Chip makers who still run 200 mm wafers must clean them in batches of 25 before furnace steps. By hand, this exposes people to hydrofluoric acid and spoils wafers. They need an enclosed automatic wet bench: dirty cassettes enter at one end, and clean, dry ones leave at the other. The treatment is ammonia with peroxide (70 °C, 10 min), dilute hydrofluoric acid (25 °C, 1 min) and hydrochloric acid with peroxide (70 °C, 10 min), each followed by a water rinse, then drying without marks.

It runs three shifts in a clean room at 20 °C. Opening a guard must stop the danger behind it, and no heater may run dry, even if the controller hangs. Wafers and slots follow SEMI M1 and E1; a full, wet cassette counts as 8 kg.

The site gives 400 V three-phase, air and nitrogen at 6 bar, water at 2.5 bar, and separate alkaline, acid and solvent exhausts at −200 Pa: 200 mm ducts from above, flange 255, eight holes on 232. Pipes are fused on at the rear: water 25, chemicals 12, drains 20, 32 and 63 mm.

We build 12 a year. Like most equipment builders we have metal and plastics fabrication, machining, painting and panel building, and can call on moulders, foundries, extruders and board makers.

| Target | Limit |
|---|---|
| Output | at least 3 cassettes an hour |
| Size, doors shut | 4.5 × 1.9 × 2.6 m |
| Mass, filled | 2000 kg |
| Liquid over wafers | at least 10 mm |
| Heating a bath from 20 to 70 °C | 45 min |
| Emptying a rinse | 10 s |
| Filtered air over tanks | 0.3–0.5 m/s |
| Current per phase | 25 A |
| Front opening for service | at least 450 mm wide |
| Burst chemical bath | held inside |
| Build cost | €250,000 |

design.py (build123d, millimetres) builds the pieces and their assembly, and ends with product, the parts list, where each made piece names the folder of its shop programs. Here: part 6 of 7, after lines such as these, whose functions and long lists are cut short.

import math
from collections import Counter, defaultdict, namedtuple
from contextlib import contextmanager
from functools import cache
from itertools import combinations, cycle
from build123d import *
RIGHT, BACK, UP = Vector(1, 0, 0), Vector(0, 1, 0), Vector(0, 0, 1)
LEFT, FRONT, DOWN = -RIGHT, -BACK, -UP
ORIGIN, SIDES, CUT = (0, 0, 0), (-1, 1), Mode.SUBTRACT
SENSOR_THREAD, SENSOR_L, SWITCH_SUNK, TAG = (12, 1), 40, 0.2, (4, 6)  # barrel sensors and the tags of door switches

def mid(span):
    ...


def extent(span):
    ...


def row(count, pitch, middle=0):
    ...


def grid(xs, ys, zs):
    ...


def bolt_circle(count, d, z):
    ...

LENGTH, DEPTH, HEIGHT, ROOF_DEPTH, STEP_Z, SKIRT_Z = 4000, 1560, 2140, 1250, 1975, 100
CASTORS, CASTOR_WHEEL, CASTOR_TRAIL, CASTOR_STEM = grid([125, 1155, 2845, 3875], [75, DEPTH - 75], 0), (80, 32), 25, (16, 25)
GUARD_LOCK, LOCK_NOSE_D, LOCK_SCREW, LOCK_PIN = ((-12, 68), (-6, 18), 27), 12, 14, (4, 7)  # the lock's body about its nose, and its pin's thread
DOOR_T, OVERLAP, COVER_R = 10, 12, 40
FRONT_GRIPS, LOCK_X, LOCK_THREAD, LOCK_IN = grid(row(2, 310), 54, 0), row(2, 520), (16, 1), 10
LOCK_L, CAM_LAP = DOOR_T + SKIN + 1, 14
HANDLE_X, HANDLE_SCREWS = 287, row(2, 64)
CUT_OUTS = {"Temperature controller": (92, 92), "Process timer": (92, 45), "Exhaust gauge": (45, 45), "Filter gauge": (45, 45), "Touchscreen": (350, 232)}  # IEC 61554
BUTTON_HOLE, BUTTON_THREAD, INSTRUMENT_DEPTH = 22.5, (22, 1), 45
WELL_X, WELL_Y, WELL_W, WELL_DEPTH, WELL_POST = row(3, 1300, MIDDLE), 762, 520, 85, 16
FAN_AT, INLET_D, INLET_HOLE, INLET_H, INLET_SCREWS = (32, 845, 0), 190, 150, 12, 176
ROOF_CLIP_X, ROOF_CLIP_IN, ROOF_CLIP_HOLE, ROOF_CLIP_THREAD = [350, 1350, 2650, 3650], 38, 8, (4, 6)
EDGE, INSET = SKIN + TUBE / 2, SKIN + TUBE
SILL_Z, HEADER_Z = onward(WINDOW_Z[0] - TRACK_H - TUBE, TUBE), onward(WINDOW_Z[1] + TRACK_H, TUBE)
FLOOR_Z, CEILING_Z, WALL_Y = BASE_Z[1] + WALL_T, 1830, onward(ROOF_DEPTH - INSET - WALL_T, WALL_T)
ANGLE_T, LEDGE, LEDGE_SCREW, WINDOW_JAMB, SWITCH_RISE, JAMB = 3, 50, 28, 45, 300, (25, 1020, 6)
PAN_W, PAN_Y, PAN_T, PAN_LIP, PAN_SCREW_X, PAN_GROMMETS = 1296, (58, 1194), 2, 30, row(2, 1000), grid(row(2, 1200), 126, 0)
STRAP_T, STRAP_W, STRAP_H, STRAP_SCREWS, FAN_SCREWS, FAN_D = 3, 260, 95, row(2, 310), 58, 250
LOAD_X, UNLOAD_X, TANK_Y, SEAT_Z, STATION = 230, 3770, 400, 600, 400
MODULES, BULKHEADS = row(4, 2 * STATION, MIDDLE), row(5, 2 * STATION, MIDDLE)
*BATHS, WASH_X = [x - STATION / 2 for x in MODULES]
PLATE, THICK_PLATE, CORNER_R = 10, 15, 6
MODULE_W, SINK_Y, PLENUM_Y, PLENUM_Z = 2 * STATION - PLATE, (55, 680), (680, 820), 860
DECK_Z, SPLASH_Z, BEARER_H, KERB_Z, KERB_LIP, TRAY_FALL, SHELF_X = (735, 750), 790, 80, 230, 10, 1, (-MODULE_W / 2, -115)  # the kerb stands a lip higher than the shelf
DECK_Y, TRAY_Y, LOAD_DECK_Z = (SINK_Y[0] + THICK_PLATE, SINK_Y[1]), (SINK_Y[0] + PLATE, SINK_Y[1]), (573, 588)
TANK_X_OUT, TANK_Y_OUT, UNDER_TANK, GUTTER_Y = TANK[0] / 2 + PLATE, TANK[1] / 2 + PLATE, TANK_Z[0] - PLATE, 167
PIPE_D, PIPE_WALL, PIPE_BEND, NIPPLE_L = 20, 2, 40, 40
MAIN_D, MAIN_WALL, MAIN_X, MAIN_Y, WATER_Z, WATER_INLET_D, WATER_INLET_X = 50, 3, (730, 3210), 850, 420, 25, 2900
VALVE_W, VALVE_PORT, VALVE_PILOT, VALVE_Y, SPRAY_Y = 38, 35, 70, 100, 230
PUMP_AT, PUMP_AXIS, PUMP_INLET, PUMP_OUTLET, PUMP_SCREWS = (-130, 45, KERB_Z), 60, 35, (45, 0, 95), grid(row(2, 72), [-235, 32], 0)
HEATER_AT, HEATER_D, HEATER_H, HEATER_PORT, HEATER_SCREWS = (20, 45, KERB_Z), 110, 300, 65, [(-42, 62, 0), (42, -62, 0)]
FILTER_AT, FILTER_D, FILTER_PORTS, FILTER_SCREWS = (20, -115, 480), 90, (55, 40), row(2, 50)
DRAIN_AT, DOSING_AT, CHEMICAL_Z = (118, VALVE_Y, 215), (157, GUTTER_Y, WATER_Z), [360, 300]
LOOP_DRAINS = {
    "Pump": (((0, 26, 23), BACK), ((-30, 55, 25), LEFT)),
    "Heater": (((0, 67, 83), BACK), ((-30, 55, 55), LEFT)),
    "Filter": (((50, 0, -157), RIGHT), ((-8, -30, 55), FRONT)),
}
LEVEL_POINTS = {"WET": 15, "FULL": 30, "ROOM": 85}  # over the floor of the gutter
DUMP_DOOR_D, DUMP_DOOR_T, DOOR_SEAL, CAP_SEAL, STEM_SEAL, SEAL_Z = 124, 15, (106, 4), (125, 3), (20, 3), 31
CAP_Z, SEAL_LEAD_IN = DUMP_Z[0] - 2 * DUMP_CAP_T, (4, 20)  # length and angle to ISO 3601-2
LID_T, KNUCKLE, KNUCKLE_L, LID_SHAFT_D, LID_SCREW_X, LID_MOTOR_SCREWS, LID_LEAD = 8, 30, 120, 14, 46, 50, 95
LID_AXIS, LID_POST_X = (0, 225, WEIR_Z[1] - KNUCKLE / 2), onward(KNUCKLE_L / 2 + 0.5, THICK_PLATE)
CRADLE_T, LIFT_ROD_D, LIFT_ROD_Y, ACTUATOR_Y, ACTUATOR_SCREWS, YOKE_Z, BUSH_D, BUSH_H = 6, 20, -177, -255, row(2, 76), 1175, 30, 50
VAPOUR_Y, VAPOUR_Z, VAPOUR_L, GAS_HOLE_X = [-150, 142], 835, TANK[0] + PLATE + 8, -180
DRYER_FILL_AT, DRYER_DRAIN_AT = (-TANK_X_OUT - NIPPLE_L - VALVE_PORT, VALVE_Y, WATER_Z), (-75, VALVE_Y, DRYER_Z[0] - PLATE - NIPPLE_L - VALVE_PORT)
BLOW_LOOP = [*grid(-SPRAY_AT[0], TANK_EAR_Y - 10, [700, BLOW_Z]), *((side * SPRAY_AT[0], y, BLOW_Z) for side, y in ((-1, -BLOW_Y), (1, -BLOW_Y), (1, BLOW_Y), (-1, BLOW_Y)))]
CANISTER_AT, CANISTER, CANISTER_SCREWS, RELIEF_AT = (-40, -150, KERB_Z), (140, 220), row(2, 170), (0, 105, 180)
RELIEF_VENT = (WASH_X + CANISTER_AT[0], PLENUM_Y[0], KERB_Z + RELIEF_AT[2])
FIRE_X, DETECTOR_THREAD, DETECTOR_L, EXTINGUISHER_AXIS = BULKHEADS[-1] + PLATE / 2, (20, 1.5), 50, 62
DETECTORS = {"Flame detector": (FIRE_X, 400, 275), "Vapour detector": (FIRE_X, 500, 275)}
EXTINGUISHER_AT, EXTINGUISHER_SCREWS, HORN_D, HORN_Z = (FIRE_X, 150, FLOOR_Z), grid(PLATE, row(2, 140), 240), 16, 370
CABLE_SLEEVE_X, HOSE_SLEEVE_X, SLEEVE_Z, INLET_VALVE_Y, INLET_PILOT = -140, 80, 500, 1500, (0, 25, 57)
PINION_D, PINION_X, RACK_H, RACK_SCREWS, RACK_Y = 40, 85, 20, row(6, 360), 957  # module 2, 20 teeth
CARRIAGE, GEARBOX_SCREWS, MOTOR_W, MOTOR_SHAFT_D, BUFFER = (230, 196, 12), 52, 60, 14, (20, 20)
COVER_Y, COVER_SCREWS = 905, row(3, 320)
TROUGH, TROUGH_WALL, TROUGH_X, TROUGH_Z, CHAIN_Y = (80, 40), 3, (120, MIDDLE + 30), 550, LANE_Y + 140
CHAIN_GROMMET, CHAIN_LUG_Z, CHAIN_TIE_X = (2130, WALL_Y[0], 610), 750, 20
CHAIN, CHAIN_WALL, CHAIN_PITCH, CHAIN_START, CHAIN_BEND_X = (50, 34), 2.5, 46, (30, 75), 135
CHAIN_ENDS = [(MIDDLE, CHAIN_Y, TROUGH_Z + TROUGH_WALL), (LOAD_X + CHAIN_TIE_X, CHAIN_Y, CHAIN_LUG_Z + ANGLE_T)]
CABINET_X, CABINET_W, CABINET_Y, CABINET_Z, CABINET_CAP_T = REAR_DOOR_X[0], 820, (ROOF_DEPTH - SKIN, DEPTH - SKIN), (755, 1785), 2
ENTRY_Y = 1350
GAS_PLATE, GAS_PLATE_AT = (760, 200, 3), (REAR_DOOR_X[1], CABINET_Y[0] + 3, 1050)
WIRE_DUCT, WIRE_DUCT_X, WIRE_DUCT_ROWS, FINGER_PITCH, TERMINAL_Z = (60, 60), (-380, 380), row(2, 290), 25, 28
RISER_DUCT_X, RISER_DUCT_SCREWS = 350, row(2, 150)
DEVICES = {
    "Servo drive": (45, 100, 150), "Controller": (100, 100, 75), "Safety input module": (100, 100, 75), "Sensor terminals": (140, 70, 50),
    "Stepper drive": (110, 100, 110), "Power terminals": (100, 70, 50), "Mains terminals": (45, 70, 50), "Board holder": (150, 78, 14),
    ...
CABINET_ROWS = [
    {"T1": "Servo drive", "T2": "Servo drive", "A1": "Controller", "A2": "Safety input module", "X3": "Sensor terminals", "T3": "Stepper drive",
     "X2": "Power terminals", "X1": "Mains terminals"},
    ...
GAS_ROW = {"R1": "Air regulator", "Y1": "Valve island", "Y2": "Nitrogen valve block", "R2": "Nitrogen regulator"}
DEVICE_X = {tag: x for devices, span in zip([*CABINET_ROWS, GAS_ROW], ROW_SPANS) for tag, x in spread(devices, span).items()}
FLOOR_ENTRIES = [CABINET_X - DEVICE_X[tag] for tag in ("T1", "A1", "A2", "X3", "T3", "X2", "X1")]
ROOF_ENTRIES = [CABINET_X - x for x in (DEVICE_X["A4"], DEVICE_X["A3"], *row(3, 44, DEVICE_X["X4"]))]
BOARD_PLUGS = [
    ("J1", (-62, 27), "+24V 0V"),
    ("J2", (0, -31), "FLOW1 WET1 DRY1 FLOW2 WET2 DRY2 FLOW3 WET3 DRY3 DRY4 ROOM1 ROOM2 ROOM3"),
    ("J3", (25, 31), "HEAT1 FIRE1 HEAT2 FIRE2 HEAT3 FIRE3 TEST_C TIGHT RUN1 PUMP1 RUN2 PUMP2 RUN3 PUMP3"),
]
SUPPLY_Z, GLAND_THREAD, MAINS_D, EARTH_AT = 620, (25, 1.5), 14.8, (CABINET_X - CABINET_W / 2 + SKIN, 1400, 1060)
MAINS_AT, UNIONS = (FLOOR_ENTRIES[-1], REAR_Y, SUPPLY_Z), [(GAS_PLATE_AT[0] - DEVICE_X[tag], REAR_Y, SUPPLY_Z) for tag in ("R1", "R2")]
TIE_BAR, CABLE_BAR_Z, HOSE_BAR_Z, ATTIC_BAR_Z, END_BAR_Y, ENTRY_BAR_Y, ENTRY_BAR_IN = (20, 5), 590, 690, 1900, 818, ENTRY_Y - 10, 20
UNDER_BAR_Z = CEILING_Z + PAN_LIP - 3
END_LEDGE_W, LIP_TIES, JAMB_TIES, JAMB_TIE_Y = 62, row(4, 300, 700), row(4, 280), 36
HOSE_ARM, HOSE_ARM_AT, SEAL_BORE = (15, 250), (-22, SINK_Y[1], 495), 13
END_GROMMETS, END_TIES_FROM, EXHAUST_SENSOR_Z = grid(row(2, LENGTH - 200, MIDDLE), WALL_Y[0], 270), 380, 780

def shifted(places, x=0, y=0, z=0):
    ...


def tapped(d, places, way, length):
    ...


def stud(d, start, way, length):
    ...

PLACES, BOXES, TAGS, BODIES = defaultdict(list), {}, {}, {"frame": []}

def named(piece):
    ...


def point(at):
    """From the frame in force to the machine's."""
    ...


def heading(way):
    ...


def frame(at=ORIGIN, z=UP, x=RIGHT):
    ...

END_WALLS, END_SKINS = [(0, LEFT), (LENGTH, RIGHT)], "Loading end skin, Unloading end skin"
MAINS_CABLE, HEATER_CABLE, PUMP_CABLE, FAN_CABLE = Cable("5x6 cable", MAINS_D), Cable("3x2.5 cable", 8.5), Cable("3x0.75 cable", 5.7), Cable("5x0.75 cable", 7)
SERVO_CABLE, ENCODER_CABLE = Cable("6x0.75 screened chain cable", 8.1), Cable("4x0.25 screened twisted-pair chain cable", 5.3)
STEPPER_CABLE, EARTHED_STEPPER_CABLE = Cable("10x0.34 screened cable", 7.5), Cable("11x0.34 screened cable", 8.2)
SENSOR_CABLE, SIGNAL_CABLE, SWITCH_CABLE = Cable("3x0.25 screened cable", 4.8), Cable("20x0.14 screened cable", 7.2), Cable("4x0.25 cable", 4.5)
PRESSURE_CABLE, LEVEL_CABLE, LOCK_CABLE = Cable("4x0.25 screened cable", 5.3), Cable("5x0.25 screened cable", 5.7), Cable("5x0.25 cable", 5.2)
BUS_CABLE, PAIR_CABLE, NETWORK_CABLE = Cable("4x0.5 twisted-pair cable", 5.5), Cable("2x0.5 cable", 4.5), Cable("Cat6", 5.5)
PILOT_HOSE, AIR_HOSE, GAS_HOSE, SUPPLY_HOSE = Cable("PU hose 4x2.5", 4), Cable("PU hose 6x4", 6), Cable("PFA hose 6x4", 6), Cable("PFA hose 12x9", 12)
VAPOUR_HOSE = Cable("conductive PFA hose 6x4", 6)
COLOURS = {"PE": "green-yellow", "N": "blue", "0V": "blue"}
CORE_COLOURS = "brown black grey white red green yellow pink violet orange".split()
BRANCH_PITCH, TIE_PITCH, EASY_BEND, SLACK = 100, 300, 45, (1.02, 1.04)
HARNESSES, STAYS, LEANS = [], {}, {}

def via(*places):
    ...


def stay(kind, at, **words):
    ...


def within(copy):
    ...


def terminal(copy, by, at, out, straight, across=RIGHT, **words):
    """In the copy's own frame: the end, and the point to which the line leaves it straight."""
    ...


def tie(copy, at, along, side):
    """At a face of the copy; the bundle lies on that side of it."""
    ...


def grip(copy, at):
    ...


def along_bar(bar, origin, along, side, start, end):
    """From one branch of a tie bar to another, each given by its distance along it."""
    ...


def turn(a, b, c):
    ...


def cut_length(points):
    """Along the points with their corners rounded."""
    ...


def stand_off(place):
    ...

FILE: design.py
class Harness:
    def __init__(self, name, after):
        self.links, self.pins, self.names, self.ducts, self.chains, self.springy = defaultdict(Counter), defaultdict(list), {}, {}, {}, set()
        self.spec = {"name": name, "after": after, "ends": {}, "holds": {}, "runs": [], "wires": [], "cables": []}

    def __enter__(self):
        return self

    def name(self, place):
        return self.names.setdefault(place, f"p{len(self.names) + 1}")

    def lay(self, way, d, springy=False):
        for a, b in [*zip(way, way[1:]), *zip(way[1:], way)]:
            if a != b:
                self.links[a][b] += d**2
            if springy:
                self.springy.add((a, b))

    def pin(self, end, net, shared=False):
        words, nets = STAYS[end][1], self.pins[end]
        if "board" in words:
            nets[:], shared = next(names for ref, _, names in BOARD_PLUGS if ref == words["ref"]).split(), True
        if not (shared and net in nets):
            nets.append(net)
        return str(nets.index(net) + 1 if shared else len(nets))

    def wire(self, net, mm2, colour, amps, way):
        self.lay(way, 1 + 1.6 * math.sqrt(mm2))
        pins = [f"{self.name(way[k])}.{self.pin(way[k], net.split('>')[k], True)}" for k in (0, -1)]
        self.spec["wires"].append([net, *pins, f"{mm2} mm2 {colour}", amps])

    def cable(self, cable, way, nets="", amps=0.1):
        self.lay(way, cable.d, cable.d > 6 or "hose" in cable.kind or "chain" in cable.kind)
        colours = cycle(CORE_COLOURS)
        cores = [[net, self.pin(way[0], net), self.pin(way[-1], net), COLOURS.get(net.split("_")[-1]) or next(colours), amps * (net != "PE")] for net in nets.split()]
        self.spec["cables"].append({**cable._asdict(), "from": self.name(way[0]), "to": self.name(way[-1]), **({"cores": cores} if cores else {})})

    def place(self, place):
        """The middle of the bundle there."""
        return Vector(place) + LEANS.get(place, Vector()) * (0.68 * math.sqrt(max(self.links[place].values())) + 0.3)

    def is_node(self, place):
        return place in STAYS or len(self.links[place]) > 2

    def node(self, place):
        if place in STAYS:
            kind, words = STAYS[place]
        else:
            a, b = max(combinations(self.links[place], 2), key=lambda pair: -turn(pair[0], place, pair[1]) - math.dist(*pair) / LENGTH)
            kind, words = "holds", {"along": heading(Vector(b) - a)}
        words = {**words, **({} if "board" in words else {"at": point(self.place(place))})}
        if words.get("by", "").startswith(("pluggable", "M8", "M12", "M17")):
            words |= {"by": f"{words['by']} {len(self.pins[place])}", "keyed": "coding pins"}
        self.spec[kind][self.name(place)] = words

    def run(self, way):
        """Thin lines are dressed along their points; hoses and thick cables are cut to length."""
        bends = [self.place(b) for a, b, c in zip(way, way[1:], way[2:]) if turn(a, b, c) > 1]
        length, words = 0, {"dressed": True}
        if way[1] in self.chains:
            length, words = self.chains[way[1]], {"chain": True}
        elif len(way) > 3 and all(place in self.ducts for place in way):
            words["in"] = Counter(self.ducts[place] for place in way).most_common(1)[0][0]
        elif (way[0], way[1]) in self.springy:
            taut = all(place in LEANS or place in self.ducts for place in way) and not bends
            length = cut_length([self.place(way[0]), *bends, self.place(way[-1])]) - stand_off(way[0]) - stand_off(way[-1])
            length, words = length * (1 if taut else SLACK[bool(bends)]), {"cover": "ties"} if self.links[way[0]][way[1]] > 100 and length > 200 else {}
        self.spec["runs"].append({"via": [self.name(way[0]), math.ceil(round(length, 1) * 2) / 2, *map(point, bends), self.name(way[-1])], **words})

    def __exit__(self, *error):
        for start in filter(self.is_node, self.links):
            self.node(start)
            for second in self.links[start]:
                way = [start, second]
                while not self.is_node(way[-1]):
                    way.append(next(place for place in self.links[way[-1]] if place != way[-2]))
                if way[0] < way[-1]:
                    self.run(way)
        HARNESSES.append(self.spec)


def rear_bar(n, z, start, end):
    return along_bar(f"Tie bar-{n}", (0, CABINET_Y[0] + TIE_BAR[1], z), RIGHT, BACK, start, end)


def device_end(name, by="ferrule", x=0, z=TERMINAL_Z, straight=35, **words):
    """A device's tag, with + for its upper terminals and - for the lower."""
    copy, out = TAGS[name[:-1]], BACK if name[-1] == "+" else FRONT
    return terminal(copy, by, out * DEVICES[copy.rsplit("-", 1)[0]][1] / 2 + (x, 0, z), out, straight, fitted_in_place=True, **words)


def to_cabinet(x, end):
    """From x on a rear tie bar, through the nearest grommet of the cabinet's floor or roof, to a device's terminal."""
    upper = end[0][2] > mid(CABINET_Z)
    entry = min(ROOF_ENTRIES if upper else FLOOR_ENTRIES, key=lambda each: abs(each - end[0][0]))
    bar, z, inward = (3, ATTIC_BAR_Z, -1) if upper else (1, CABLE_BAR_Z, 1)
    hold = tie("Roof tie comb-1" if upper else "Floor tie comb-1", (entry, ENTRY_BAR_Y, CABINET_Z[upper] + inward * ENTRY_BAR_IN), UP, BACK)
    return [*rear_bar(bar, z, x, entry), *via((entry, ENTRY_Y, UNDER_BAR_Z if upper else z)), *hold, end[0]]


def sensor_lead(copy, straight=35):
    return terminal(copy, "lead", DOWN * SENSOR_L, DOWN, straight)


def lock_lead(n, out):
    """The socket is screwed into one of the lock's two entries."""
    x, y, depth = GUARD_LOCK
    entry = Vector(x[1] - 12, mid(y), -depth / 2) + out * (depth if out.Z else extent(y)) / 2
    return terminal(f"Guard lock-{n}", "M8", entry, out, 60)


def lock_nets(n):
    return f"+24V 0V LOCKED{n}_A LOCKED{n}_B RELEASE{n}"


def sensor_terminals():
    return device_end("X3-", pitch=2.8)


def analogue_inputs():
    return device_end("A1-", z=10, pitch=3)


def fire_inputs():
    return device_end("A2-", z=50, pitch=4)


def sleeve(n, hoses):
    """From module n through its sealed sleeve to the rear bay."""
    x = MODULES[n - 1] + (HOSE_SLEEVE_X if hoses else CABLE_SLEEVE_X)
    behind = grid(x, ENTRY_Y - 30, [SLEEVE_Z, mid((SLEEVE_Z, HOSE_BAR_Z)), HOSE_BAR_Z]) if hoses else [(x, CABINET_Y[0] + 25, SLEEVE_Z)]
    return [*grip(f"Sleeve seal-{2 * n - 1 + hoses}", DOWN * 6), *via((x, WALL_Y[1], SLEEVE_Z + 8), *behind)]


def stepper_nets(k):
    return " ".join(f"M{k}_{core}" for core in "A1 A2 B1 B2 BRAKE1 BRAKE2 24V 0V CLOCK DATA".split())


def wire_module(loom, n):
    def cable(kind, start, bends, end, nets, amps=0.1):
        with frame(RIGHT * MODULES[n - 1]):
            way = [*start, *via(*bends)]
        way += [*sleeve(n, False), *to_cabinet(MODULES[n - 1] + CABLE_SLEEVE_X, end)]
        loom.cable(kind, way, nets, amps) if kind else loom.wire(nets, 2.5, COLOURS[nets], 0, way)

    def stepper(k, start, bends, kind=STEPPER_CABLE, earth=""):
        cable(kind, start, bends, device_end("T3-", "pluggable 3.81", row(5, 20)[k - 1], 65, across=UP), f"{stepper_nets(k)} {earth}", 1.5)

    sensors, power = sensor_terminals(), device_end("X2-", pitch=5)
    behind, beside = (-130, 540, 470), (-250, 520, 510)  # where the sensors' leads gather
    cable(SENSOR_CABLE, sensor_lead(f"Leak sensor-{n}"), [(-130, 650, 255), (-130, 610, 370), behind], sensors, f"+24V 0V DRY{n}")
    gland, pair = terminal(f"Lid motor-{n}", "lead", (0, -21, LID_LEAD), FRONT, 170)
    if n > len(BATHS):  # where there may be alcohol vapour, leads are potted or their plugs sealed and locked, and all metal is earthed
        paired = CABLE_SLEEVE_X, SINK_Y[1] - 60, SLEEVE_Z
        stepper(n, [gland, *via(Vector(pair) + DOWN * 90)], [(-100, 420, 550), paired], EARTHED_STEPPER_CABLE, "PE")
        stepper(n + 1, terminal("Dryer actuator-1", "M12", (-25, 0, -350), LEFT, 200, BACK), [(CABLE_SLEEVE_X, 400, SLEEVE_Z), paired], EARTHED_STEPPER_CABLE, "PE")
        cable(None, terminal("Alcohol canister-1", "screw", (0, 15, CANISTER[1] + 8), BACK, 60), [], power, "PE")
        return
    # A bath's lid motor has a lead of its own, which ends in a plug under the deck
    lid = stay("ends", pair, by="M12", out=list(DOWN), mates=f"Lid lead {n}.p2") + via(Vector(pair) + DOWN * 90)
    with Harness(f"Lid lead {n}", "@controls") as lead:
        plug = stay("ends", Vector(pair) + UP / 10, by="M12", out=list(UP), mates=f"Field cables.{loom.name(pair)}")
        lead.cable(STEPPER_CABLE, [gland, *plug], stepper_nets(n), 1.5)
    stepper(n, lid, [(-220, 520, 540)])
    cable(LEVEL_CABLE, sensor_lead(f"Level sensor-{n}", 130), [], sensors, "+24V 0V " + " ".join(f"{level}{n}" for level in LEVEL_POINTS))
    cable(SENSOR_CABLE, terminal(f"Flow switch-{n}", "M8", (0, 45, NIPPLE_L / 2), BACK, 110), [beside], sensors, f"+24V 0V FLOW{n}")
    cable(SENSOR_CABLE, terminal(f"Dosing valve-{n}", "M8", (-VALVE_W / 2, 0, -30), LEFT, 70, BACK), [behind], analogue_inputs(), f"+24V 0V DOSED{n}")
    cable(SENSOR_CABLE, sensor_lead(f"Temperature probe-{n}"), [beside], analogue_inputs(), f"PT{n}_A PT{n}_B PT{n}_C")
    cable(HEATER_CABLE, terminal(f"Heater-{n}", "M12 power", (0, HEATER_D / 2, 230), BACK, 90), [], power, f"H{n}_L H{n}_N PE", 13)
    cable(PUMP_CABLE, terminal(f"Pump-{n}", "M12 power", (0, -70, PUMP_AXIS + 44), UP, 110), [(-270, 530, 480)], power, f"P{n}_L P_N PE", 0.6)


def wire_end(loom, n):
    """Guard locks, cover switches, cassette sensor, and the screen or the fire protection: down the end's tie bar, and through the back wall."""
    x, out = END_WALLS[n - 1]
    grommet = END_GROMMETS[n - 1]

    def cable(kind, start, z, end, nets, amps=0.1):
        down = along_bar(f"End tie bar-{n}", (x - out.X * INSET, END_BAR_Y, END_TIES_FROM), UP, -out, z - END_TIES_FROM, 0)
        lane = via((x - out.X * (INSET + 10), END_BAR_Y, grommet[2]), *grid(grommet[0], [WALL_Y[0] - 80, CABINET_Y[0] + 20], grommet[2]))
        loom.cable(kind, [*start, *down, *lane, *to_cabinet(grommet[0], end)], nets, amps)

    for k in (2 * n - 1, 2 * n):
        for kind, lead, nets in ((LOCK_CABLE, lock_lead(k, DOWN), lock_nets(k)), (SWITCH_CABLE, sensor_lead(f"Door switch-{k}", 30), f"+24V 0V COVER{k}_A COVER{k}_B")):
            lead += via((x - out.X * (INSET + 12), END_BAR_Y + math.copysign(60, lead[0][1] - END_BAR_Y), lead[0][2]))
            cable(kind, lead, lead[0][2], device_end("A2-", pitch=2.6), nets, 0.2)
    corner = via((x - out.X * (INSET + 14), SINK_Y[1] - 40, LOAD_DECK_Z[0] - 25))
    cable(SENSOR_CABLE, sensor_lead(f"Cassette sensor-{n}", 45) + corner, 500, analogue_inputs(), f"+24V 0V SEAT{n}")
    if n == 1:
        supply = terminal("Touchscreen-1", "pluggable 3.81", (100, 60, -INSTRUMENT_DEPTH), DOWN, 45)
        cable(PAIR_CABLE, supply, 1600, device_end("A1-", x=-35), "+24V 0V", 0.9)
        cable(NETWORK_CABLE, terminal("Touchscreen-1", "RJ45", (100, 10, -INSTRUMENT_DEPTH), DOWN, 55), 1500, device_end("A1-", "RJ45", -10, 50), "")
        return
    gathered = via((FIRE_X + 100, SINK_Y[1] - 100, 480))
    for piece, net in zip(DETECTORS, ("FLAME", "VAPOUR")):
        cable(SWITCH_CABLE, terminal(f"{piece}-1", "M12", UP * DETECTOR_L, UP, 70) + gathered + corner, 500, fire_inputs(), f"+24V 0V {net}_A {net}_B")
    valve = terminal("Extinguisher-1", "M12", (EXTINGUISHER_AXIS, 18, HORN_Z), BACK, 90)
    cable(SWITCH_CABLE, valve + gathered + corner, 500, fire_inputs(), "+24V 0V CHARGED FLOOD", 0.4)

def wire_attic(loom):
    """Along the front tie bar, across on the lip of the middle pan, and down into the cabinet."""

    def front_bar(start, end):
        return along_bar("Tie bar-4", (0, INSET + TIE_BAR[1], ATTIC_BAR_Z), RIGHT, BACK, start[-1][0], end[-1][0])

    def cable(kind, start, end, nets, amps=0.1):
        loom.cable(kind, [*start, *front_bar(start, across[:1]), *across, *to_cabinet(0, end)[-3:]], nets, amps)

    def plug(copy):
        return terminal(copy, "pluggable 3.81", DOWN * INSTRUMENT_DEPTH, DOWN, 55)

    lip_x = WELL_X[1] - PAN_W / 2 + PAN_T
    across = [place for y in LIP_TIES for place in tie("Ceiling pan-2", (lip_x, y, UNDER_BAR_Z), BACK, RIGHT)] + via((lip_x + 25, CABINET_Y[0], UNDER_BAR_Z))
    safety, outputs = device_end("A3+", pitch=3), device_end("A4+", pitch=5)
    grommets = [(well + x, y) for well in WELL_X for x, y, _ in PAN_GROMMETS]
    jambs = [jamb for pair in zip(named("Left window jamb"), named("Window jamb")) for jamb in pair]
    for n, (grommet, jamb) in enumerate(zip(grommets, jambs), 2 * len(END_WALLS) + 1):
        lead = lock_lead(n, BACK)
        with within(jamb):
            ties = sorted(tie(jamb, (ANGLE_T, JAMB_TIE_Y + 6, (HEADER_Z[0] - SILL_Z[1]) / 2 + z), UP, RIGHT)[0] for z in JAMB_TIES)
        way = [*lead, *(place for place in ties if place[2] > lead[0][2] + BRANCH_PITCH), *via(*grid(*grommet, [HEADER_Z[0] - 5, ATTIC_BAR_Z]))]
        cable(LOCK_CABLE, way, safety, lock_nets(n), 0.2)
    cable(SWITCH_CABLE, plug("Stop button-1"), safety, "TEST_A STOP_A TEST_B STOP_B")
    cable(PAIR_CABLE, plug("Buzzer-1"), outputs, "BUZZER 0V")
    cable(SWITCH_CABLE, terminal("Tower base-1", "lead", ORIGIN, DOWN, 120), outputs, "RED AMBER GREEN 0V")
    plugs = sorted(plug(copy) for piece in CUT_OUTS if piece != "Touchscreen" for copy in named(piece))
    cable(BUS_CABLE, plugs[0], outputs, "+24V 0V RS485_A RS485_B", 0.7)
    for first, second in zip(plugs, plugs[1:]):
        loom.cable(BUS_CABLE, [*first, *front_bar(first, second), *second[::-1]], "+24V 0V RS485_A RS485_B", 0.7)


def wire_fan(loom, n):
    """The middle fan's cable lies on the tie bar's lower edge, the others on its face."""
    x, end = WELL_X[n - 1] + FAN_AT[0], device_end("X4+", x=row(3, 27)[-n], pitch=5)
    lead = [*terminal(f"Fan motor-{n}", "lead", (0, 45, 10), BACK, 100), *grip(f"Cable grommet-{n}", UP), *via(*grid(x, [WALL_Y[0] - 30, CABINET_Y[0] + 25], UNDER_BAR_Z))]
    side, offset = (DOWN, BRANCH_PITCH) if n == 2 else (BACK, 0)
    ahead, origin = math.copysign(BRANCH_PITCH / 2 + 1, end[0][0] - x), (offset, CABINET_Y[0] + TIE_BAR[1], ATTIC_BAR_Z + side.Z * TIE_BAR[0] / 2)
    bar = along_bar("Tie bar-3", origin, RIGHT, side, x + ahead * (n > 1) - offset, end[0][0] - ahead - offset)
    loom.cable(FAN_CABLE, [*lead, *bar, *to_cabinet(x, end)[-3:]], f"FAN_L FAN_N PE SPEED{n} SPEED_0V", 1.4)


def wire_valves(loom):
    """The bus has a steady supply; that of the valves' coils is switched in both poles by the safety module."""

    def socket(tag, x, straight=90):
        return terminal(TAGS[tag], "M12", (x, 0, DEVICES[GAS_ROW[tag]][2] - 1), UP, straight)

    bus = BUS_CABLE, "+24V 0V CAN_H CAN_L", device_end("A1-", x=25), socket("Y1", 20), socket("Y1", 170) + socket("Y2", -20)[::-1]
    coils = PAIR_CABLE, "VALVES_PLUS VALVES_MINUS", fire_inputs(), socket("Y1", -10), socket("Y1", 130, 130) + socket("Y2", 20, 130)[::-1]
    for kind, nets, end, feed, link in (bus, coils):
        loom.cable(kind, [*feed, *via((*feed[1][:2], CABLE_BAR_Z)), *to_cabinet(feed[1][0], end)], nets, 0.7)
        loom.cable(kind, link, nets, 0.3)


def wire_buttons(loom):
    inputs = terminal("Touchscreen-1", "pluggable 3.81", (0, -60, -INSTRUMENT_DEPTH), DOWN, 40)
    for n, copy in enumerate(named("Push button"), 1):
        loom.cable(PAIR_CABLE, [*terminal(copy, "pluggable 3.81", DOWN * INSTRUMENT_DEPTH, DOWN, 45), inputs[0]], f"KEYS KEY{n}")


def wire_robot(loom):
    fixed, moving = (stay("holds", Vector(place) + UP * (CHAIN_WALL + SERVO_CABLE.d), tie=copy, along=list(LEFT)) for copy, place in zip(("Chain trough-1", "Chain lug-1"), CHAIN_ENDS))
    (fixed_x, _, low), (moving_x, _, high) = fixed + moving
    radius, (x, _, z) = (high - low) / 2, CHAIN_GROMMET
    loop = via(*grid(CHAIN_BEND_X - radius, CHAIN_Y, [high, low]))
    loom.chains = dict.fromkeys(loop, fixed_x + moving_x - 2 * CHAIN_BEND_X + math.pi * radius)
    bar_y, bar_top = CABINET_Y[0] + TIE_BAR[1] / 2, CABLE_BAR_Z + TIE_BAR[0] / 2
    bay = via((x, CHAIN_Y - 10, low), CHAIN_GROMMET, (x, bar_y, z)) + [tie("Tie bar-1", (each, bar_y, bar_top), RIGHT, UP)[0] for each in (x - 110, x - 340)]

    def plug(copy, by, out, z, leaves, *bends):
        return terminal(copy, by, out * MOTOR_W / 2 + UP * z, out, 0, out.cross(leaves), exit=list(leaves)) + via(*shifted(list(bends), LOAD_X))

    motors = {
        "T1": (
            plug("Travel motor-1", "M17", BACK, 180, DOWN, (PINION_X, CHAIN_Y - 30, high)),
            plug("Travel motor-1", "M12", BACK, 210, RIGHT, (170, CHAIN_Y - 90, 900), (170, CHAIN_Y - 10, high + 5)),
        ),
        "T2": (
            plug("Lift motor-1", "M17", FRONT, -135, RIGHT, (135, COVER_Y, 850), (135, CHAIN_Y, high)),
            plug("Lift motor-1", "M12", FRONT, -105, RIGHT, (190, COVER_Y, 880), (190, CHAIN_Y + 10, high)),
        ),
    }
    for tag, (power, encoder) in motors.items():
        for kind, start, end, cores, amps in (
            (SERVO_CABLE, power, device_end(f"{tag}-", "pluggable 5.08", z=60, across=UP), "U V W BRAKE1 BRAKE2 PE", 2.8),
            (ENCODER_CABLE, encoder, device_end(f"{tag}-", "pluggable 3.81", z=100, across=UP), "5V GND DATA1 DATA2", 0.1),
        ):
            nets = " ".join(core if core == "PE" else f"{tag}_{core}" for core in cores.split())
            loom.cable(kind, [*start, *moving, *loop, *fixed, *bay, *to_cabinet(x, end)[-3:]], nets, amps)


def cabinet_nets():
    """Net, mm2, colour, amps, and the terminals that it is looped through in turn."""
    nets = [("PE", 6, "green-yellow", 0, "EARTH X1+ X2+"), ("PE", 2.5, "green-yellow", 0, "X2+ T2+ T1+"), ("PE", 2.5, "green-yellow", 0, "EARTH X4- G1-")]
    for pole, colour, amps, ahead, ahead_amps, behind in (
        ("L1", "brown", 17.2, "", 0, "F6- F1-"),
        ("L2", "black", 16.3, "F7-", 1.5, "F4- F2-"),
        ("L3", "grey", 17.4, "", 0, "F5- F3-"),
        ("N", "blue", 17.4, "F7-", 0, "F6- F5- F4- F3- F2- F1-"),
    ):
        for stage, ends_ in (("MAINS", "X1+ Q0-"), ("ISOLATED", "Q0+ F0+"), ("GUARDED", f"F0- {ahead} K1-"), ("BETWEEN", "K1+ K2+"), ("SWITCHED", f"K2- {behind}")):
            nets.append((f"{stage}_{pole}", 6, colour, amps - ahead_amps * (stage in ("BETWEEN", "SWITCHED")), ends_))
    for n in (1, 2, 3):
        nets += [(f"H{n}_FEED", 4, "black", 13, f"F{n}+ V{n}+"), (f"H{n}_L", 4, "black", 13, f"V{n}- X2+"), (f"H{n}_N", 4, "blue", 13, f"F{n}+ X2+")]
        nets += [(f"P{n}_L", 1.5, "black", 0.6, "K3- X2+"), (f"HEAT{n}", 0.5, "violet", 0.02, "A4- J3"), (f"FIRE{n}", 0.5, "violet", 0.02, f"J3 V{n}+")]
        nets += [(f"RUN{n}", 0.5, "violet", 0.02, "A4- J3"), (f"PUMP{n}", 0.5, "violet", 0.02, "J3 K3-")]
    for load, amps, live, neutral in (("P", 1.8, "F4+ K3-", "F4+ X2+"), ("SERVO", 4.4, "F5+ T2+ T1+", ""), ("FAN", 4.2, "F6+ X4-", ""), ("SUPPLY", 1.5, "F7+ G1-", "")):
        nets += [(f"{load}_L", 1.5, "black", amps, live), (f"{load}_N", 1.5, "blue", amps, neutral or live)]
    nets += [("DC", 4, "red", 12, "G1- X5-"), ("0V", 4, "white", 12, "G1- X5-"), ("0V>PE", 2.5, "green-yellow", 0, "X5- X4-")]
    nets += [("+24V", 0.5, "red", 0.2, "X3+ J1"), ("0V", 0.5, "white", 0.5, "X3+ J1 V1+ V2+ V3+ K2+ K1+ K3-")]
    nets += [("SAFE_A", 0.5, "orange", 0.2, "A3- K1+"), ("SAFE_B", 0.5, "orange", 0.2, "A3- K2+")]
    nets += [(net, 0.5, "orange", 0.02, "A3- J3") for net in ("TEST_C", "TIGHT")]
    nets += [(f"MIRROR{k}", 0.5, "orange", 0.02, ends_) for k, ends_ in enumerate(("A3- K1+", "K1- K2-", "K2+ A3-"))]
    return nets + [(net, 0.5, "violet", 0.02, "X3+ J2") for net in BOARD_PLUGS[1][2].split()]


SIGNALS = [*(f"DRY{n}" for n in (1, 2, 3, 4)), *(f"{signal}{n}" for signal in (*LEVEL_POINTS, "FLOW", "DRAW") for n in (1, 2, 3))]
CABINET_CABLES = [
    *((PAIR_CABLE, f"X5- {end}", "+24V 0V", amps) for end, amps in (("A1+", 1.5), ("A2+", 1.7), ("A3-", 1.2), ("A4-", 1.2), ("X3+", 0.7), ("T1+", 0.8), ("T2+", 0.8), ("T3+", 3))),
    (BUS_CABLE, "A3- A2+", "LINK_A LINK_B", 0.1),
    (BUS_CABLE, "T3+ A3-", "CAN_H CAN_L HALT_A HALT_B", 0.1),
    *((BUS_CABLE, ends_, "CAN_H CAN_L STO_A STO_B", 0.1) for ends_ in ("A3- T2+", "T2+ T1+")),
    *((BUS_CABLE, ends_, "CAN_H CAN_L", 0.1) for ends_ in ("T1+ A1+", "A1+ A4-")),
    (SWITCH_CABLE, "A4- X4-", "SPEED1 SPEED2 SPEED3 SPEED_0V", 0.1),
    (SWITCH_CABLE, "X3+ A2+", "SUCTION1 SUCTION2 SUCTION3", 0.02),
    (SIGNAL_CABLE, "X3+ A1+", " ".join(SIGNALS), 0.02),
]


def wire_cabinet(loom):
    """All of it lies in the ducts."""
    with within("Short wire duct-1"):
        riser = via(*grid(row(9, FINGER_PITCH), 0, WIRE_DUCT[1] / 2))
    loom.ducts = dict.fromkeys(riser, "Short wire duct-1")

    def stub(name):
        """A terminal's way to its duct, that duct's number, and the place along it."""
        if name == "EARTH":
            return terminal("Earth stud-1", "ring M6", UP * 2, LEFT, 60, UP, after="@controls"), 0, WIRE_DUCT_X[1] - FINGER_PITCH
        if name[0] == "J":
            x, y = next(at for ref, at, _ in BOARD_PLUGS if ref == name)
            with within("Interlock board-1"):
                return stay("ends", (x, y, 0), board="Interlock board-1", ref=name) + via((x, y, 40)), y > 0, DEVICE_X["A5"] + x
        tier = next(k for k, devices in enumerate(CABINET_ROWS) if name[:-1] in devices)
        return device_end(name)[:1], tier - (name[-1] == "-"), DEVICE_X[name[:-1]]

    def in_duct(k, start, end):
        first, last = (round(x / FINGER_PITCH) for x in (start, end))
        step = 1 if last >= first else -1
        with within(f"Wire duct-{k + 1}"):
            way = via(*grid([FINGER_PITCH * each for each in range(first, last + step, step)], 0, WIRE_DUCT[1] / 2))
        loom.ducts |= dict.fromkeys(way, f"Wire duct-{k + 1}")
        return way

    def slot(inside, outside):
        return via(Vector(inside) + UP * math.copysign(WIRE_DUCT[0] * 0.75, outside[2] - inside[2]))

    def between(a, b):
        (start, first, x), (end, last, to) = stub(a), stub(b)
        ducts = in_duct(first, x, to) if first == last else in_duct(first, x, RISER_DUCT_X) + riser[:: last - first] + in_duct(last, RISER_DUCT_X, to)
        return [*start, *slot(ducts[0], start[-1]), *ducts, *slot(ducts[-1], end[-1]), *end[::-1]]

    for *wire, names in cabinet_nets():
        for pair in zip(names.split(), names.split()[1:]):
            loom.wire(*wire, between(*pair))
    for cable, names, nets, amps in CABINET_CABLES:
        loom.cable(cable, between(*names.split()), nets, amps)


def pipe_air(loom):
    pilots, jets = iter(row(30, 13)[::-1]), iter(row(6, 17)[::-1])

    def pilot(copy, z=0):
        end = terminal(copy, "fitting", (0, -VALVE_PILOT, z), FRONT, 40)
        return end + via((MODULES[-1], *end[1][1:])) if end[0][2] == DRYER_DRAIN_AT[2] else end

    def vapour_bar(k):
        end = terminal(f"Vapour bar-{k}", "fitting", UP * VAPOUR_L, UP, 32)
        return end + via((*end[1][:2], DECK_Z[0] - 130))

    def canister(side):
        return terminal("Alcohol canister-1", "fitting", (40 * side, 0, CANISTER[1] + 15), UP, 70 - 25 * side)

    def to_trunk(start, trunk):
        loop = via((Vector(start[-1]) + Vector(trunk[0]) * 3) / 4 + FRONT * (45 + max(start[-1][1] - trunk[0][1], 0) / 2))
        return [*start, *loop, *trunk]

    for n, x in enumerate(MODULES, 1):
        hoses = [(PILOT_HOSE, pilot(copy)) for copy in named("Valve") if abs(mid(BOXES[copy][0]) - x) < STATION]
        if n <= len(BATHS):
            hoses += [(PILOT_HOSE, pilot(f"Dosing valve-{n}", z - WATER_Z)) for z in (WATER_Z, *CHEMICAL_Z)]
            hoses += [(AIR_HOSE, terminal(f"Dump cylinder-{n}", "fitting", (-32, 0, z), LEFT, 110, BACK)) for z in (-30, -75)]
            hoses += [(PILOT_HOSE, pilot(f"Drain manifold-{n}"))]
            gases = [terminal(f"Bubbler-{n}", "fitting", DOWN * 22, DOWN, 40)]
        else:
            blower = terminal("Blow loop-1", "fitting", BLOW_LOOP[0], DOWN, 70)
            gases = [canister(1), vapour_bar(2), blower + via((*blower[1][:2], SLEEVE_Z + 40))]
        with frame(RIGHT * x):
            arm_x, arm_y = HOSE_ARM_AT[0] + HOSE_ARM[0] / 2, SINK_Y[1] - HOSE_ARM[1] + 10
            trunk = [*tie(f"Hose arm-{n}", (arm_x, arm_y, HOSE_ARM_AT[2]), BACK, RIGHT), *via((arm_x + 10, arm_y + 70, SLEEVE_Z), (HOSE_SLEEVE_X, arm_y + 150, SLEEVE_Z))]
        trunk += sleeve(n, True)
        ways = [(hose, to_trunk(start, trunk)) for hose, start in hoses]
        if n <= len(BATHS):
            ways.append((PILOT_HOSE, terminal(f"Inlet valve-{n}", "fitting", INLET_PILOT, UP, 60) + trunk[-2:]))
        outlets = [device_end("Y1-", "fitting", next(pilots))[0] for _ in ways]
        lines = [(*line, outlet, mid((outlets[0][0], outlets[-1][0]))) for line, outlet in zip(ways, outlets)]
        lines += [(GAS_HOSE, to_trunk(start, trunk), device_end("Y2-", "fitting", next(jets))[0], GAS_PLATE_AT[0] - DEVICE_X["Y2"]) for start in gases]
        for hose, way, outlet, fan_x in lines:
            loom.cable(hose, [*way, *rear_bar(2, HOSE_BAR_Z, way[-1][0], fan_x), *via((fan_x, outlet[1], outlet[2] - 180)), outlet])
    with Harness("Alcohol vapour", "Lid motor-4") as vapour:
        vapour.cable(VAPOUR_HOSE, canister(-1) + vapour_bar(1)[::-1])
    with Harness("Alcohol relief", "Lid motor-4") as relief:
        vent = terminal("Solvent plenum front-1", "fitting", RELIEF_VENT, FRONT, 40)
        relief.cable(VAPOUR_HOSE, terminal("Alcohol canister-1", "fitting", RELIEF_AT, BACK, 40) + vent[::-1])


def pipe_loop_drains(n):
    for unit, (nipple, inlet) in LOOP_DRAINS.items():
        start, _ = terminal(f"{unit}-{n}", "fitting", *nipple, 1, UP)
        end, _ = terminal(f"Drain manifold-{n}", "fitting", *inlet, 1, UP, after=f"@bath {n}")
        gap = Vector(end) - start
        with Harness(f"{unit} drain {n}", f"{unit}-{n}") as loom:
            loom.cable(GAS_HOSE, [start, *via(Vector(start) + nipple[1] * gap.dot(nipple[1]) + UP * gap.Z / 2), end])


def wire_up():
    with Harness("Cabinet", "Short wire duct-1") as loom:
        wire_cabinet(loom)
    with Harness("Field cables", "@controls") as loom:
        for n in range(1, len(MODULES) + 1):
            wire_module(loom, n)
        for n in (1, 2):
            wire_end(loom, n)
        wire_valves(loom)
        for n, copy in enumerate(named("Exhaust sensor"), 1):
            lead = sensor_lead(copy, 60)
            loom.cable(PRESSURE_CABLE, [*lead, *via((*lead[1][:2], CABLE_BAR_Z)), *to_cabinet(lead[1][0], sensor_terminals())], f"+24V 0V DRAW{n} SUCTION{n}")
    for name, wire in (("Panel cables", wire_attic), ("Buttons", wire_buttons), ("Robot", wire_robot), ("Hoses", pipe_air)):
        with Harness(name, "@controls") as loom:
            wire(loom)
    for n in range(1, len(BATHS) + 1):
        pipe_loop_drains(n)
    for n in range(1, len(WELL_X) + 1):
        with Harness(f"Fan {n}", f"@hood {n}") as loom:
            wire_fan(loom, n)
    for n, (name, regulator, valves) in enumerate((("Air", "R1", "Y1"), ("Nitrogen", "R2", "Y2")), 1):
        with Harness(f"{name} supply", "@rear skin") as loom:
            inlet = device_end(f"{regulator}-", "fitting", z=65, straight=GAS_PLATE_AT[2] - SUPPLY_Z - 50)
            loom.cable(SUPPLY_HOSE, inlet + terminal(f"Bulkhead union-{n}", "fitting", DOWN * 12, DOWN, 40)[::-1])
        with Harness(f"{name} feed", "@controls") as loom:
            loom.cable(SUPPLY_HOSE, device_end(f"{regulator}+", "fitting", straight=70) + device_end(f"{valves}+", "fitting", straight=70)[::-1])
    with Harness("Mains", "@rear skin") as loom:
        outside = stay("ends", Vector(MAINS_AT) + BACK * 100, by="open", out=list(FRONT))
        inside = via((MAINS_AT[0], ENTRY_Y, SUPPLY_Z)) + to_cabinet(MAINS_AT[0], device_end("X1-", pitch=8))[-2:]
        loom.cable(MAINS_CABLE, [*outside, *grip("Cable gland-1", UP * 15), *inside], "MAINS_L1 MAINS_L2 MAINS_L3 MAINS_N PE", 19)


# ---------------------------------------------------------------- the pieces

# Material, finish, pieces
MADE = [
    ("stainless steel 304", "stainless steel",
     "Long rail, Roof rail, Rear rail, Floor bearer, Cross member, Rear cross member, Post, Rear post, Sill post, Header post, End rail, "
     "Window rail, Window jamb, Left window jamb, Ceiling ledge, End ledge, Castor pad, Floor sheet, Back wall, Hinge jamb, Lock plate, "
     "Foot pad, Ceiling pan, Knife edge, Fan strap, Column foot, "
     "Tie bar, End tie bar, Floor tie comb, Roof tie comb, Cabinet box, Cabinet floor, Cabinet roof, Mounting bar, Gas plate, Beam leg, "
     "Leg foot, Robot beam, Rail pad, Rack pad, Beam end stop, Carriage plate, Column, Way plate, Motor shelf, Column cap, Chain trough, "
     "Chain lug"),
    ("stainless steel 304", "polished stainless steel",
     "Front skin, Loading end skin, Unloading end skin, Step riser, Step skin, Rear skin, Mullion, Column cover"),
    ("stainless steel 430", "stainless steel", "Striker"),
    ("stainless steel 316L", "polished stainless steel",
     "Exhaust stub, Stub flange, Stub foot, Damper boss, Damper bush, Damper shaft, Damper blade, Cradle yoke"),
    ("stainless steel 316L", "light grey plastic", "Dryer cradle, Cradle rod, Arm flange, Arm neck, Arm cap, Arm tube, Arm lug"),
    ("stainless steel 304", "#2326a8 paint", "Left instrument plate, Right instrument plate, Screen plate, Nameplate"),
    ("stainless steel 304", "black paint", "Fan guard"),
    ("galvanised steel DX51D", "zinc steel", "Mounting plate"),
    ("aluminium 6061-T6", "aluminium", "Saddle"),
    ("aluminium 5052-H32", "aluminium", "Fan hood, Hood front, Hood back, Well wall, Well rim, Well post"),
    ("aluminium 5052-H32", "white paint", "Well ledge"),
    ("UHMW-PE", "white plastic", "Door track"),
    ("PVC", "#4fb0d8 plastic", "Sliding door"),
    ("PVC", "#6cc4e0 plastic",
     "Front cover, Tall cover, Short cover, Cover button, Cover cleat, Loading door, Low door, Gas panel door, Cabinet door"),
    ("PVC", "clear blue", "Window pane"),
    ("PVC", "white plastic", "End liner, Jamb liner, Loading ceiling liner, Middle ceiling liner, Unloading ceiling liner, Rack cover"),
    ("PP", "white plastic",
     "Rail liner, Ledge liner, Apron liner, Mullion liner, Left corner liner, Right corner liner, Front rail shroud, Rear rail shroud"),
    ("PP", "black plastic", "Inlet ring"),
    ("PP", "#4fa85c plastic",
     "Loading roof panel, Middle roof panel, Unloading roof panel, Roof rib, Alkali plenum front, Acid plenum front, "
     "Solvent plenum front, Alkali plenum back, Acid plenum back, Solvent plenum back, Plenum foot, Plenum top, Plenum baffle, Bulkhead, "
     "Dryer bulkhead, Fascia, Load deck, Deck leg, Cassette seat, Sink lug"),
    ("PP", "light grey plastic",
     "Cross duct, Riser duct, Leak tray, Kerb, Pump shelf, Alcohol shelf, Shelf rib, Filter stand, Tank bearer, Perforated deck, "
     "Dryer deck, Leak sensor holder, Tray drain pipe, Dryer tray pipe, Cable sleeve, Lid bearing post, Lid motor post, Hose arm, "
     "Lane screen, Plenum drain pipe, Drain casing, Feed casing"),
    ("PVDF", "white plastic",
     "Carrier side, Carrier end, Carrier rim, Carrier comb, Carrier pin, "
     "Tank wall, Vortex plate, Flow plate, Rinse grid, Bath floor, Rinse floor, Bath gutter, Rinse gutter, Overflow chute, "
     "Weir, Bath weir, Hand wash floor, Dump box, Dump flange, Dump cap, Dump door, Pipe nipple, "
     "Fill riser, Dosing riser, Overflow pipe, Suction pipe, Spray loop, Pipe cap, Hand wash elbow, Standpipe, Dryer elbow, "
     "Water header, Header cap, Water pipe, Water branch, Water inlet, Drain pipe, Chemical pipe, Waste pipe, Tail pipe, Bath lid, "
     "Dryer lid, Lid knuckle, Lid pin, Dryer floor, Dryer side, Dryer port side, Dryer end, Dryer top, Dryer lug, Vapour bar, "
     "Cradle bush, Hand plate, Hand tie, Drain riser, Dryer drain pipe, Wash standpipe, Blow loop, Blow loop cap"),
    ("FR4", "green plastic", "Interlock board"),
]

# What is bought, and for each of its parts: piece, finish, material, grams, threads
BOUGHT = {
    "swivel castor 80 with ball race, stem M16, 500 kg": [
        ("Castor stem", "chrome", "stainless steel 304", 300, stud(CASTOR_STEM[0], (0, 0, SKIRT_Z), UP, CASTOR_STEM[1])),
        ("Castor fork", "chrome", "stainless steel 304", 600),
        ("Castor wheel", "black plastic", "PA6", 200),
    ],
    "levelling foot 80 with stem M16 x 100 and lock nut, 15 kN": [("Levelling foot", "stainless steel", "stainless steel 304", 620, stud(CASTOR_STEM[0], (0, 0, 30), UP, SKIRT_Z))],
    "concealed snap stud for a hole of 8, with thread M4": [("Roof clip", "black plastic", "PA6", 0.5, stud(ROOF_CLIP_THREAD[0], ORIGIN, UP, ROOF_CLIP_THREAD[1] - 0.5))],
    "membrane grommet for a hole of 32": [("Grommet", "black rubber", "rubber EPDM", 3)],
    "sealing grommet for a hole of 32 and a cable of 7": [("Cable grommet", "black rubber", "rubber EPDM", 6)],
    "flush pull 26 x 100, bonded": [("Flush pull", "dark grey plastic", "PVC", 8)],
    "snap-in recessed grip 115 x 46": [("Recessed grip", "black plastic", "ABS", 25)],
    "quarter-turn cam lock M16 with detent": [
        ("Lock barrel", "chrome", "zinc", 35, stud(LOCK_THREAD, ORIGIN, DOWN, DOOR_T + 1)),
        ("Lock plug", "blackened steel", "zinc", 10, stud(6, (0, 0, -LOCK_L), DOWN, 4)),
        ("Lock cam", "zinc steel", "mild steel S235", 12, tapped(6, [ORIGIN], DOWN, 4)),
    ],
    "MAGNET 12x4": [("Magnet",)],
    "RFID transponder 4 x 6 for a safety switch": [("Door tag", "black plastic", "PVC", 0.1)],
    "coded RFID safety switch M12, 24 V, with lead": [("Door switch", "yellow plastic", "PBT-GF30", 30, stud(SENSOR_THREAD, ORIGIN, DOWN, SENSOR_L - 10))],
    "guard lock 500 N with coded pin, locked by spring, released by solenoid, 24 V 4 W, two safety outputs, with M8 socket": [
        ("Guard lock", "yellow plastic", "PBT-GF30", 130),
        ("Lock pin", "stainless steel", "stainless steel 316", 3, stud(LOCK_PIN[0], ORIGIN, DOWN, LOCK_PIN[1] - 0.5)),
    ],
    "self-adhesive lip seal 10 x 6, 870 long": [("Lap seal", "black rubber", "rubber EPDM", 22)],
    "self-adhesive closed-cell EPDM foam tape 6 x 15, 1136 long": [("Pan gasket", "black rubber", "foam", 14)],
    "bow handle 64, tapped M5": [("Bow handle", "black plastic", "PA6-GF30", 25, tapped(5, grid(0, HANDLE_SCREWS, 0), UP, 10))],
    "torque hinge 64 x 64, 2 N m": [("Hinge base", "black plastic", "zinc", 90), ("Hinge leaf", "black plastic", "zinc", 60)],
    "concealed weld-on friction pivot, 0.5 N m": [
        ("Pivot base", "stainless steel", "stainless steel 304", 40),
        ("Pivot leaf", "stainless steel", "stainless steel 304", 50),
    ],
    "panel temperature controller 96 x 96, 24 V 3 W, Modbus": [("Temperature controller", "black plastic", "PC-ABS", 250)],
    "panel process timer 96 x 48, 24 V 2 W, Modbus": [("Process timer", "black plastic", "PC-ABS", 150)],
    "panel indicator 48 x 48 for exhaust pressure, 24 V 1 W, Modbus": [("Exhaust gauge", "black plastic", "PC-ABS", 90)],
    "panel indicator 48 x 48 for fan speed, 24 V 1 W, Modbus": [("Filter gauge", "black plastic", "PC-ABS", 90)],
    "emergency stop 22 with palm button, two opening contacts, 24 V": [("Stop button", "#d9507a plastic", "PA6", 120, stud(BUTTON_THREAD, ORIGIN, DOWN, 14))],
    "guard ring 110 for an emergency stop": [("Stop guard", "black plastic", "PA6", 50)],
    "panel buzzer 22 with lamp, 24 V 0.5 W": [("Buzzer", "#a8484f plastic", "PA6", 30, stud(BUTTON_THREAD, ORIGIN, DOWN, 14))],
    "push button 22, one closing contact, 24 V": [("Push button", "black plastic", "PA6", 25, stud(BUTTON_THREAD, ORIGIN, DOWN, 14))],
    "ring nut M22 x 1": [("Ring nut", "black plastic", "PA6", 3, tapped(BUTTON_THREAD, [ORIGIN], DOWN, 6))],
    "touch panel 15 inch, 24 V 20 W, Ethernet": [("Touchscreen", "#2c2f33 plastic", "PC-ABS", 2800)],
    "signal tower 45 with three LED tiers, 24 V 3 W": [
        ("Tower base", "chrome", "PC", 120),
        ("Green lamp", "#148a3c plastic", "PC", 40),
        ("Amber lamp", "#d9a21b plastic", "PC", 40),
        ("Red lamp", "#a81e1e plastic", "PC", 45),
    ],
    "ULPA filter U15, PTFE medium, 1170 x 570 x 70, with gel seal": [("Air filter", "white plastic", "aluminium 6063-T6", 6000)],
    "EC motor with centrifugal fan wheel 250, 230 V 170 W, 2500 rpm, with speed sensor": [
        ("Fan motor", "black paint", "aluminium A380", 1300, tapped(4, bolt_circle(4, FAN_SCREWS, 0), UP, 9)),
        ("Fan wheel", "black plastic", "PA6-GF30", 900),
    ],
    "pressure transmitter M12, 0 to -500 Pa, with a switch that is on under suction, 24 V, with lead": [("Exhaust sensor", "white plastic", "PVDF", 30, stud(SENSOR_THREAD, ORIGIN, DOWN, SENSOR_L - 10))],
    "wide band clip for ducts of 200, with rubber liner and two worm screws": [("Duct clip", "stainless steel", "stainless steel 304", 600)],
    "lobed knob 45, bore 10, for a set screw M5": [("Damper knob", "polished stainless steel", "stainless steel 304", 150, tapped(5, [(0, 11, 8)], FRONT, 6))],
    "knurled thumb screw M5 x 10": [("Thumb screw", "stainless steel", "stainless steel 304", 6, stud(5, ORIGIN, UP, 10))],
    "optical proximity sensor M12, 24 V, with lead": [("Cassette sensor", "black plastic", "PBT-GF30", 30, stud(SENSOR_THREAD, ORIGIN, DOWN, SENSOR_L - 10))],
    "optical leak sensor M12, PFA, 24 V, on while dry, with lead": [("Leak sensor", "white plastic", "PFA", 30, stud(SENSOR_THREAD, ORIGIN, DOWN, SENSOR_L - 10))],
    "three-point level probe M12, PFA, 24 V, low and full on while wet, high on while dry, with lead": [("Level sensor", "white plastic", "PFA", 45, stud(SENSOR_THREAD, ORIGIN, DOWN, SENSOR_L - 10))],
    "PT100 probe M12, PFA sheathed, with lead": [("Temperature probe", "white plastic", "PFA", 30, stud(SENSOR_THREAD, ORIGIN, DOWN, SENSOR_L - 10))],
    "nitrogen sparger M12 with check valve, for hose 6": [("Bubbler", "white plastic", "PFA", 15, stud(SENSOR_THREAD, ORIGIN, UP, PLATE))],
    "ORING 106x4": [("Door seal", "black rubber", "rubber FKM")],
    "ORING 125x3": [("Cap seal", "black rubber", "rubber FKM")],
    "ORING 20x3": [("Stem seal", "black rubber", "rubber FKM")],
    "double-acting air cylinder, bore 50, stroke 40, 4 bar, with PFA-sleeved rod": [
        ("Dump cylinder", "light grey plastic", "PP", 600),
        ("Dump rod", "white plastic", "PFA", 250, stud(10, (0, 0, UNDER_TANK - DUMP_DOOR_T - CAP_Z), UP, 16)),
    ],
    "magnetic-drive pump, PVDF, 230 V 90 W, 12 L/min at 1 bar, with casing drain": [("Pump", "dark grey paint", "PVDF", 4200)],
    "insulated in-line heater, PVDF and PFA, 230 V 3000 W with thermostat and thermal fuse, with drain": [("Heater", "white plastic", "PVDF", 3500)],
    "in-line flow switch 20, PVDF, 24 V, on over 5 L/min, with M8 socket": [("Flow switch", "white plastic", "PVDF", 70)],
    "filter housing, PVDF, with bowl drain and a 4 inch PTFE cartridge of 0.1 micron": [
        ("Filter", "white plastic", "PVDF", 1400, tapped(6, grid(-FILTER_D / 2, FILTER_SCREWS, 0), RIGHT, 14)),
    ],
    "air-operated angle diaphragm valve 20, PVDF and PTFE, closed by spring, with flow limiter of 22 L/min": [("Valve", "white plastic", "PVDF", 220)],
    "manifold of three air-operated metering valves of 5, 1 and 1 L/min, PVDF and PTFE, closed by spring, with flow meter 24 V and M8 socket": [
        ("Dosing valve", "white plastic", "PVDF", 950),
    ],
    "air-operated drain valve manifold with four seats and a free overflow inlet, PVDF and PTFE, closed by spring": [("Drain manifold", "white plastic", "PVDF", 650)],
    "air-operated twin shut-off valve 12 for a containment pipe of 90, PVDF and PTFE with FKM seal, closed by spring": [("Inlet valve", "white plastic", "PVDF", 750)],
    "sliding end seal for a pipe of 20 in a containment pipe of 32": [("Casing seal", "black rubber", "rubber FKM", 9)],
    "slim ball valve 20, PP and PTFE, turned with a square key of 5": [("Tray valve", "light grey plastic", "PP", 45)],
    "weld-in flat-fan nozzle, 90 degrees, 2.5 L/min at 2.5 bar": [("Spray nozzle", "white plastic", "PVDF", 2)],
    "stepper gear motor 42, planetary 50:1, 24 V, 8 N m, with 0.3 N m brake and encoder, potted in PP for Ex zone 2": [
        ("Lid motor", "light grey plastic", "PP", 750),
        ("Lid motor shaft", "stainless steel", "nickel alloy C-22", 80, tapped(5, [(0, -LID_SHAFT_D / 2, LID_SCREW_X - LID_POST_X[1])], BACK, LID_SHAFT_D)),
    ],
    "sealed electric cylinder for Ex zone 2, stroke 250, 300 N, 24 V, with guided and earthed rod, brake, encoder and a socket that is locked with a tool": [
        ("Dryer actuator", "aluminium", "aluminium 6063-T6", 2600),
        ("Dryer actuator rod", "stainless steel", "stainless steel 316", 500, tapped(8, [(0, 0, YOKE_Z - DECK_Z[1])], DOWN, 16)),
    ],
    "double-walled isopropyl alcohol bubbler, 3 L, 316L, with relief valve 2.5 bar and earth stud": [("Alcohol canister", "stainless steel", "stainless steel 316L", 2800)],
    "infrared flame detector M20 for Ex zone 2, 24 V 1 W, with M12 socket": [("Flame detector", "light grey plastic", "PP", 200, stud(DETECTOR_THREAD, ORIGIN, DOWN, PLATE))],
    "alcohol vapour detector M20 for Ex zone 2, trips at 20% of the lower explosive limit, 24 V 1 W, with M12 socket": [
        ("Vapour detector", "light grey plastic", "PBT-GF30", 150, stud(DETECTOR_THREAD, ORIGIN, DOWN, PLATE)),
    ],
    "carbon dioxide extinguisher 2 kg with horn, strap, pressure switch and solenoid valve 24 V 8 W, with M12 socket": [("Extinguisher", "#c0281e paint", "aluminium 6061-T6", 5500)],
    "silicon wafer 200 mm": [("Wafer", "#555b66 plastic", "silicon", 53)],
    "split sealing bung for cables in a pipe of 50": [("Sleeve seal", "black rubber", "rubber EPDM", 40)],
    "cable gland M25 with strain relief": [("Cable gland", "light grey plastic", "PA6", 20, stud(GLAND_THREAD, ORIGIN, DOWN, 12))],

    "lock nut M25 x 1.5": [("Gland nut", "light grey plastic", "PA6", 3, tapped(GLAND_THREAD, [ORIGIN], DOWN, 6))],
    "push-in bulkhead union M22 x 1 for hose 12": [("Bulkhead union", "stainless steel", "stainless steel 316", 90, stud(BUTTON_THREAD, ORIGIN, DOWN, 12))],
    "weld stud M6 x 16 for earthing, with nut and toothed washer": [("Earth stud", "stainless steel", "stainless steel 304", 8)],
    "top-hat rail 35 x 7.5 to EN 60715, 730 long": [("Device rail", "zinc steel", "mild steel S235", 260)],
    "top-hat rail 35 x 7.5 to EN 60715, 610 long": [("Short device rail", "zinc steel", "mild steel S235", 220)],
    "slotted wiring duct 60 x 60 with lid, 760 long": [("Wire duct", "grey plastic", "PVC", 350)],
    "wiring duct 60 x 60 with lid, 230 long": [("Short wire duct", "grey plastic", "PVC", 140)],
    "terminal blocks 6 mm2, three phases, neutral and earth": [("Mains terminals", "grey plastic", "PA6", 110)],
    "isolator, four poles, 400 V 40 A, with extension shaft": [("Isolator", "light grey plastic", "PA6", 420)],
    "door coupling handle for an isolator, lockable": [("Isolator handle", "#c0281e plastic", "PA6", 70, stud(BUTTON_THREAD, ORIGIN, DOWN, 30))],
    "residual current breaker with overload trip, four poles, 400 V C25, 30 mA, type B": [("Residual current device", "white plastic", "PA6", 450)],
    "circuit breaker, pole and neutral, 230 V C16": [("Heater breaker", "white plastic", "PA6", 120)],
    "circuit breaker, pole and neutral, 230 V C6": [("Circuit breaker", "white plastic", "PA6", 120)],
    "safety contactor, four poles, 400 V 32 A, mirror contact, coil 24 V 3 W with suppressor": [("Contactor", "grey plastic", "PA6", 480)],
    "solid-state relay with heat sink, 230 V 20 A, input 24 V": [("Heater relay", "black plastic", "PA6", 260)],
    "relay module, three contacts 230 V 6 A, coils 24 V with diodes": [("Pump relay module", "green plastic", "PA6", 180)],
    "terminal blocks 4 mm2, 19 ways with bridges": [("Power terminals", "grey plastic", "PA6", 220)],
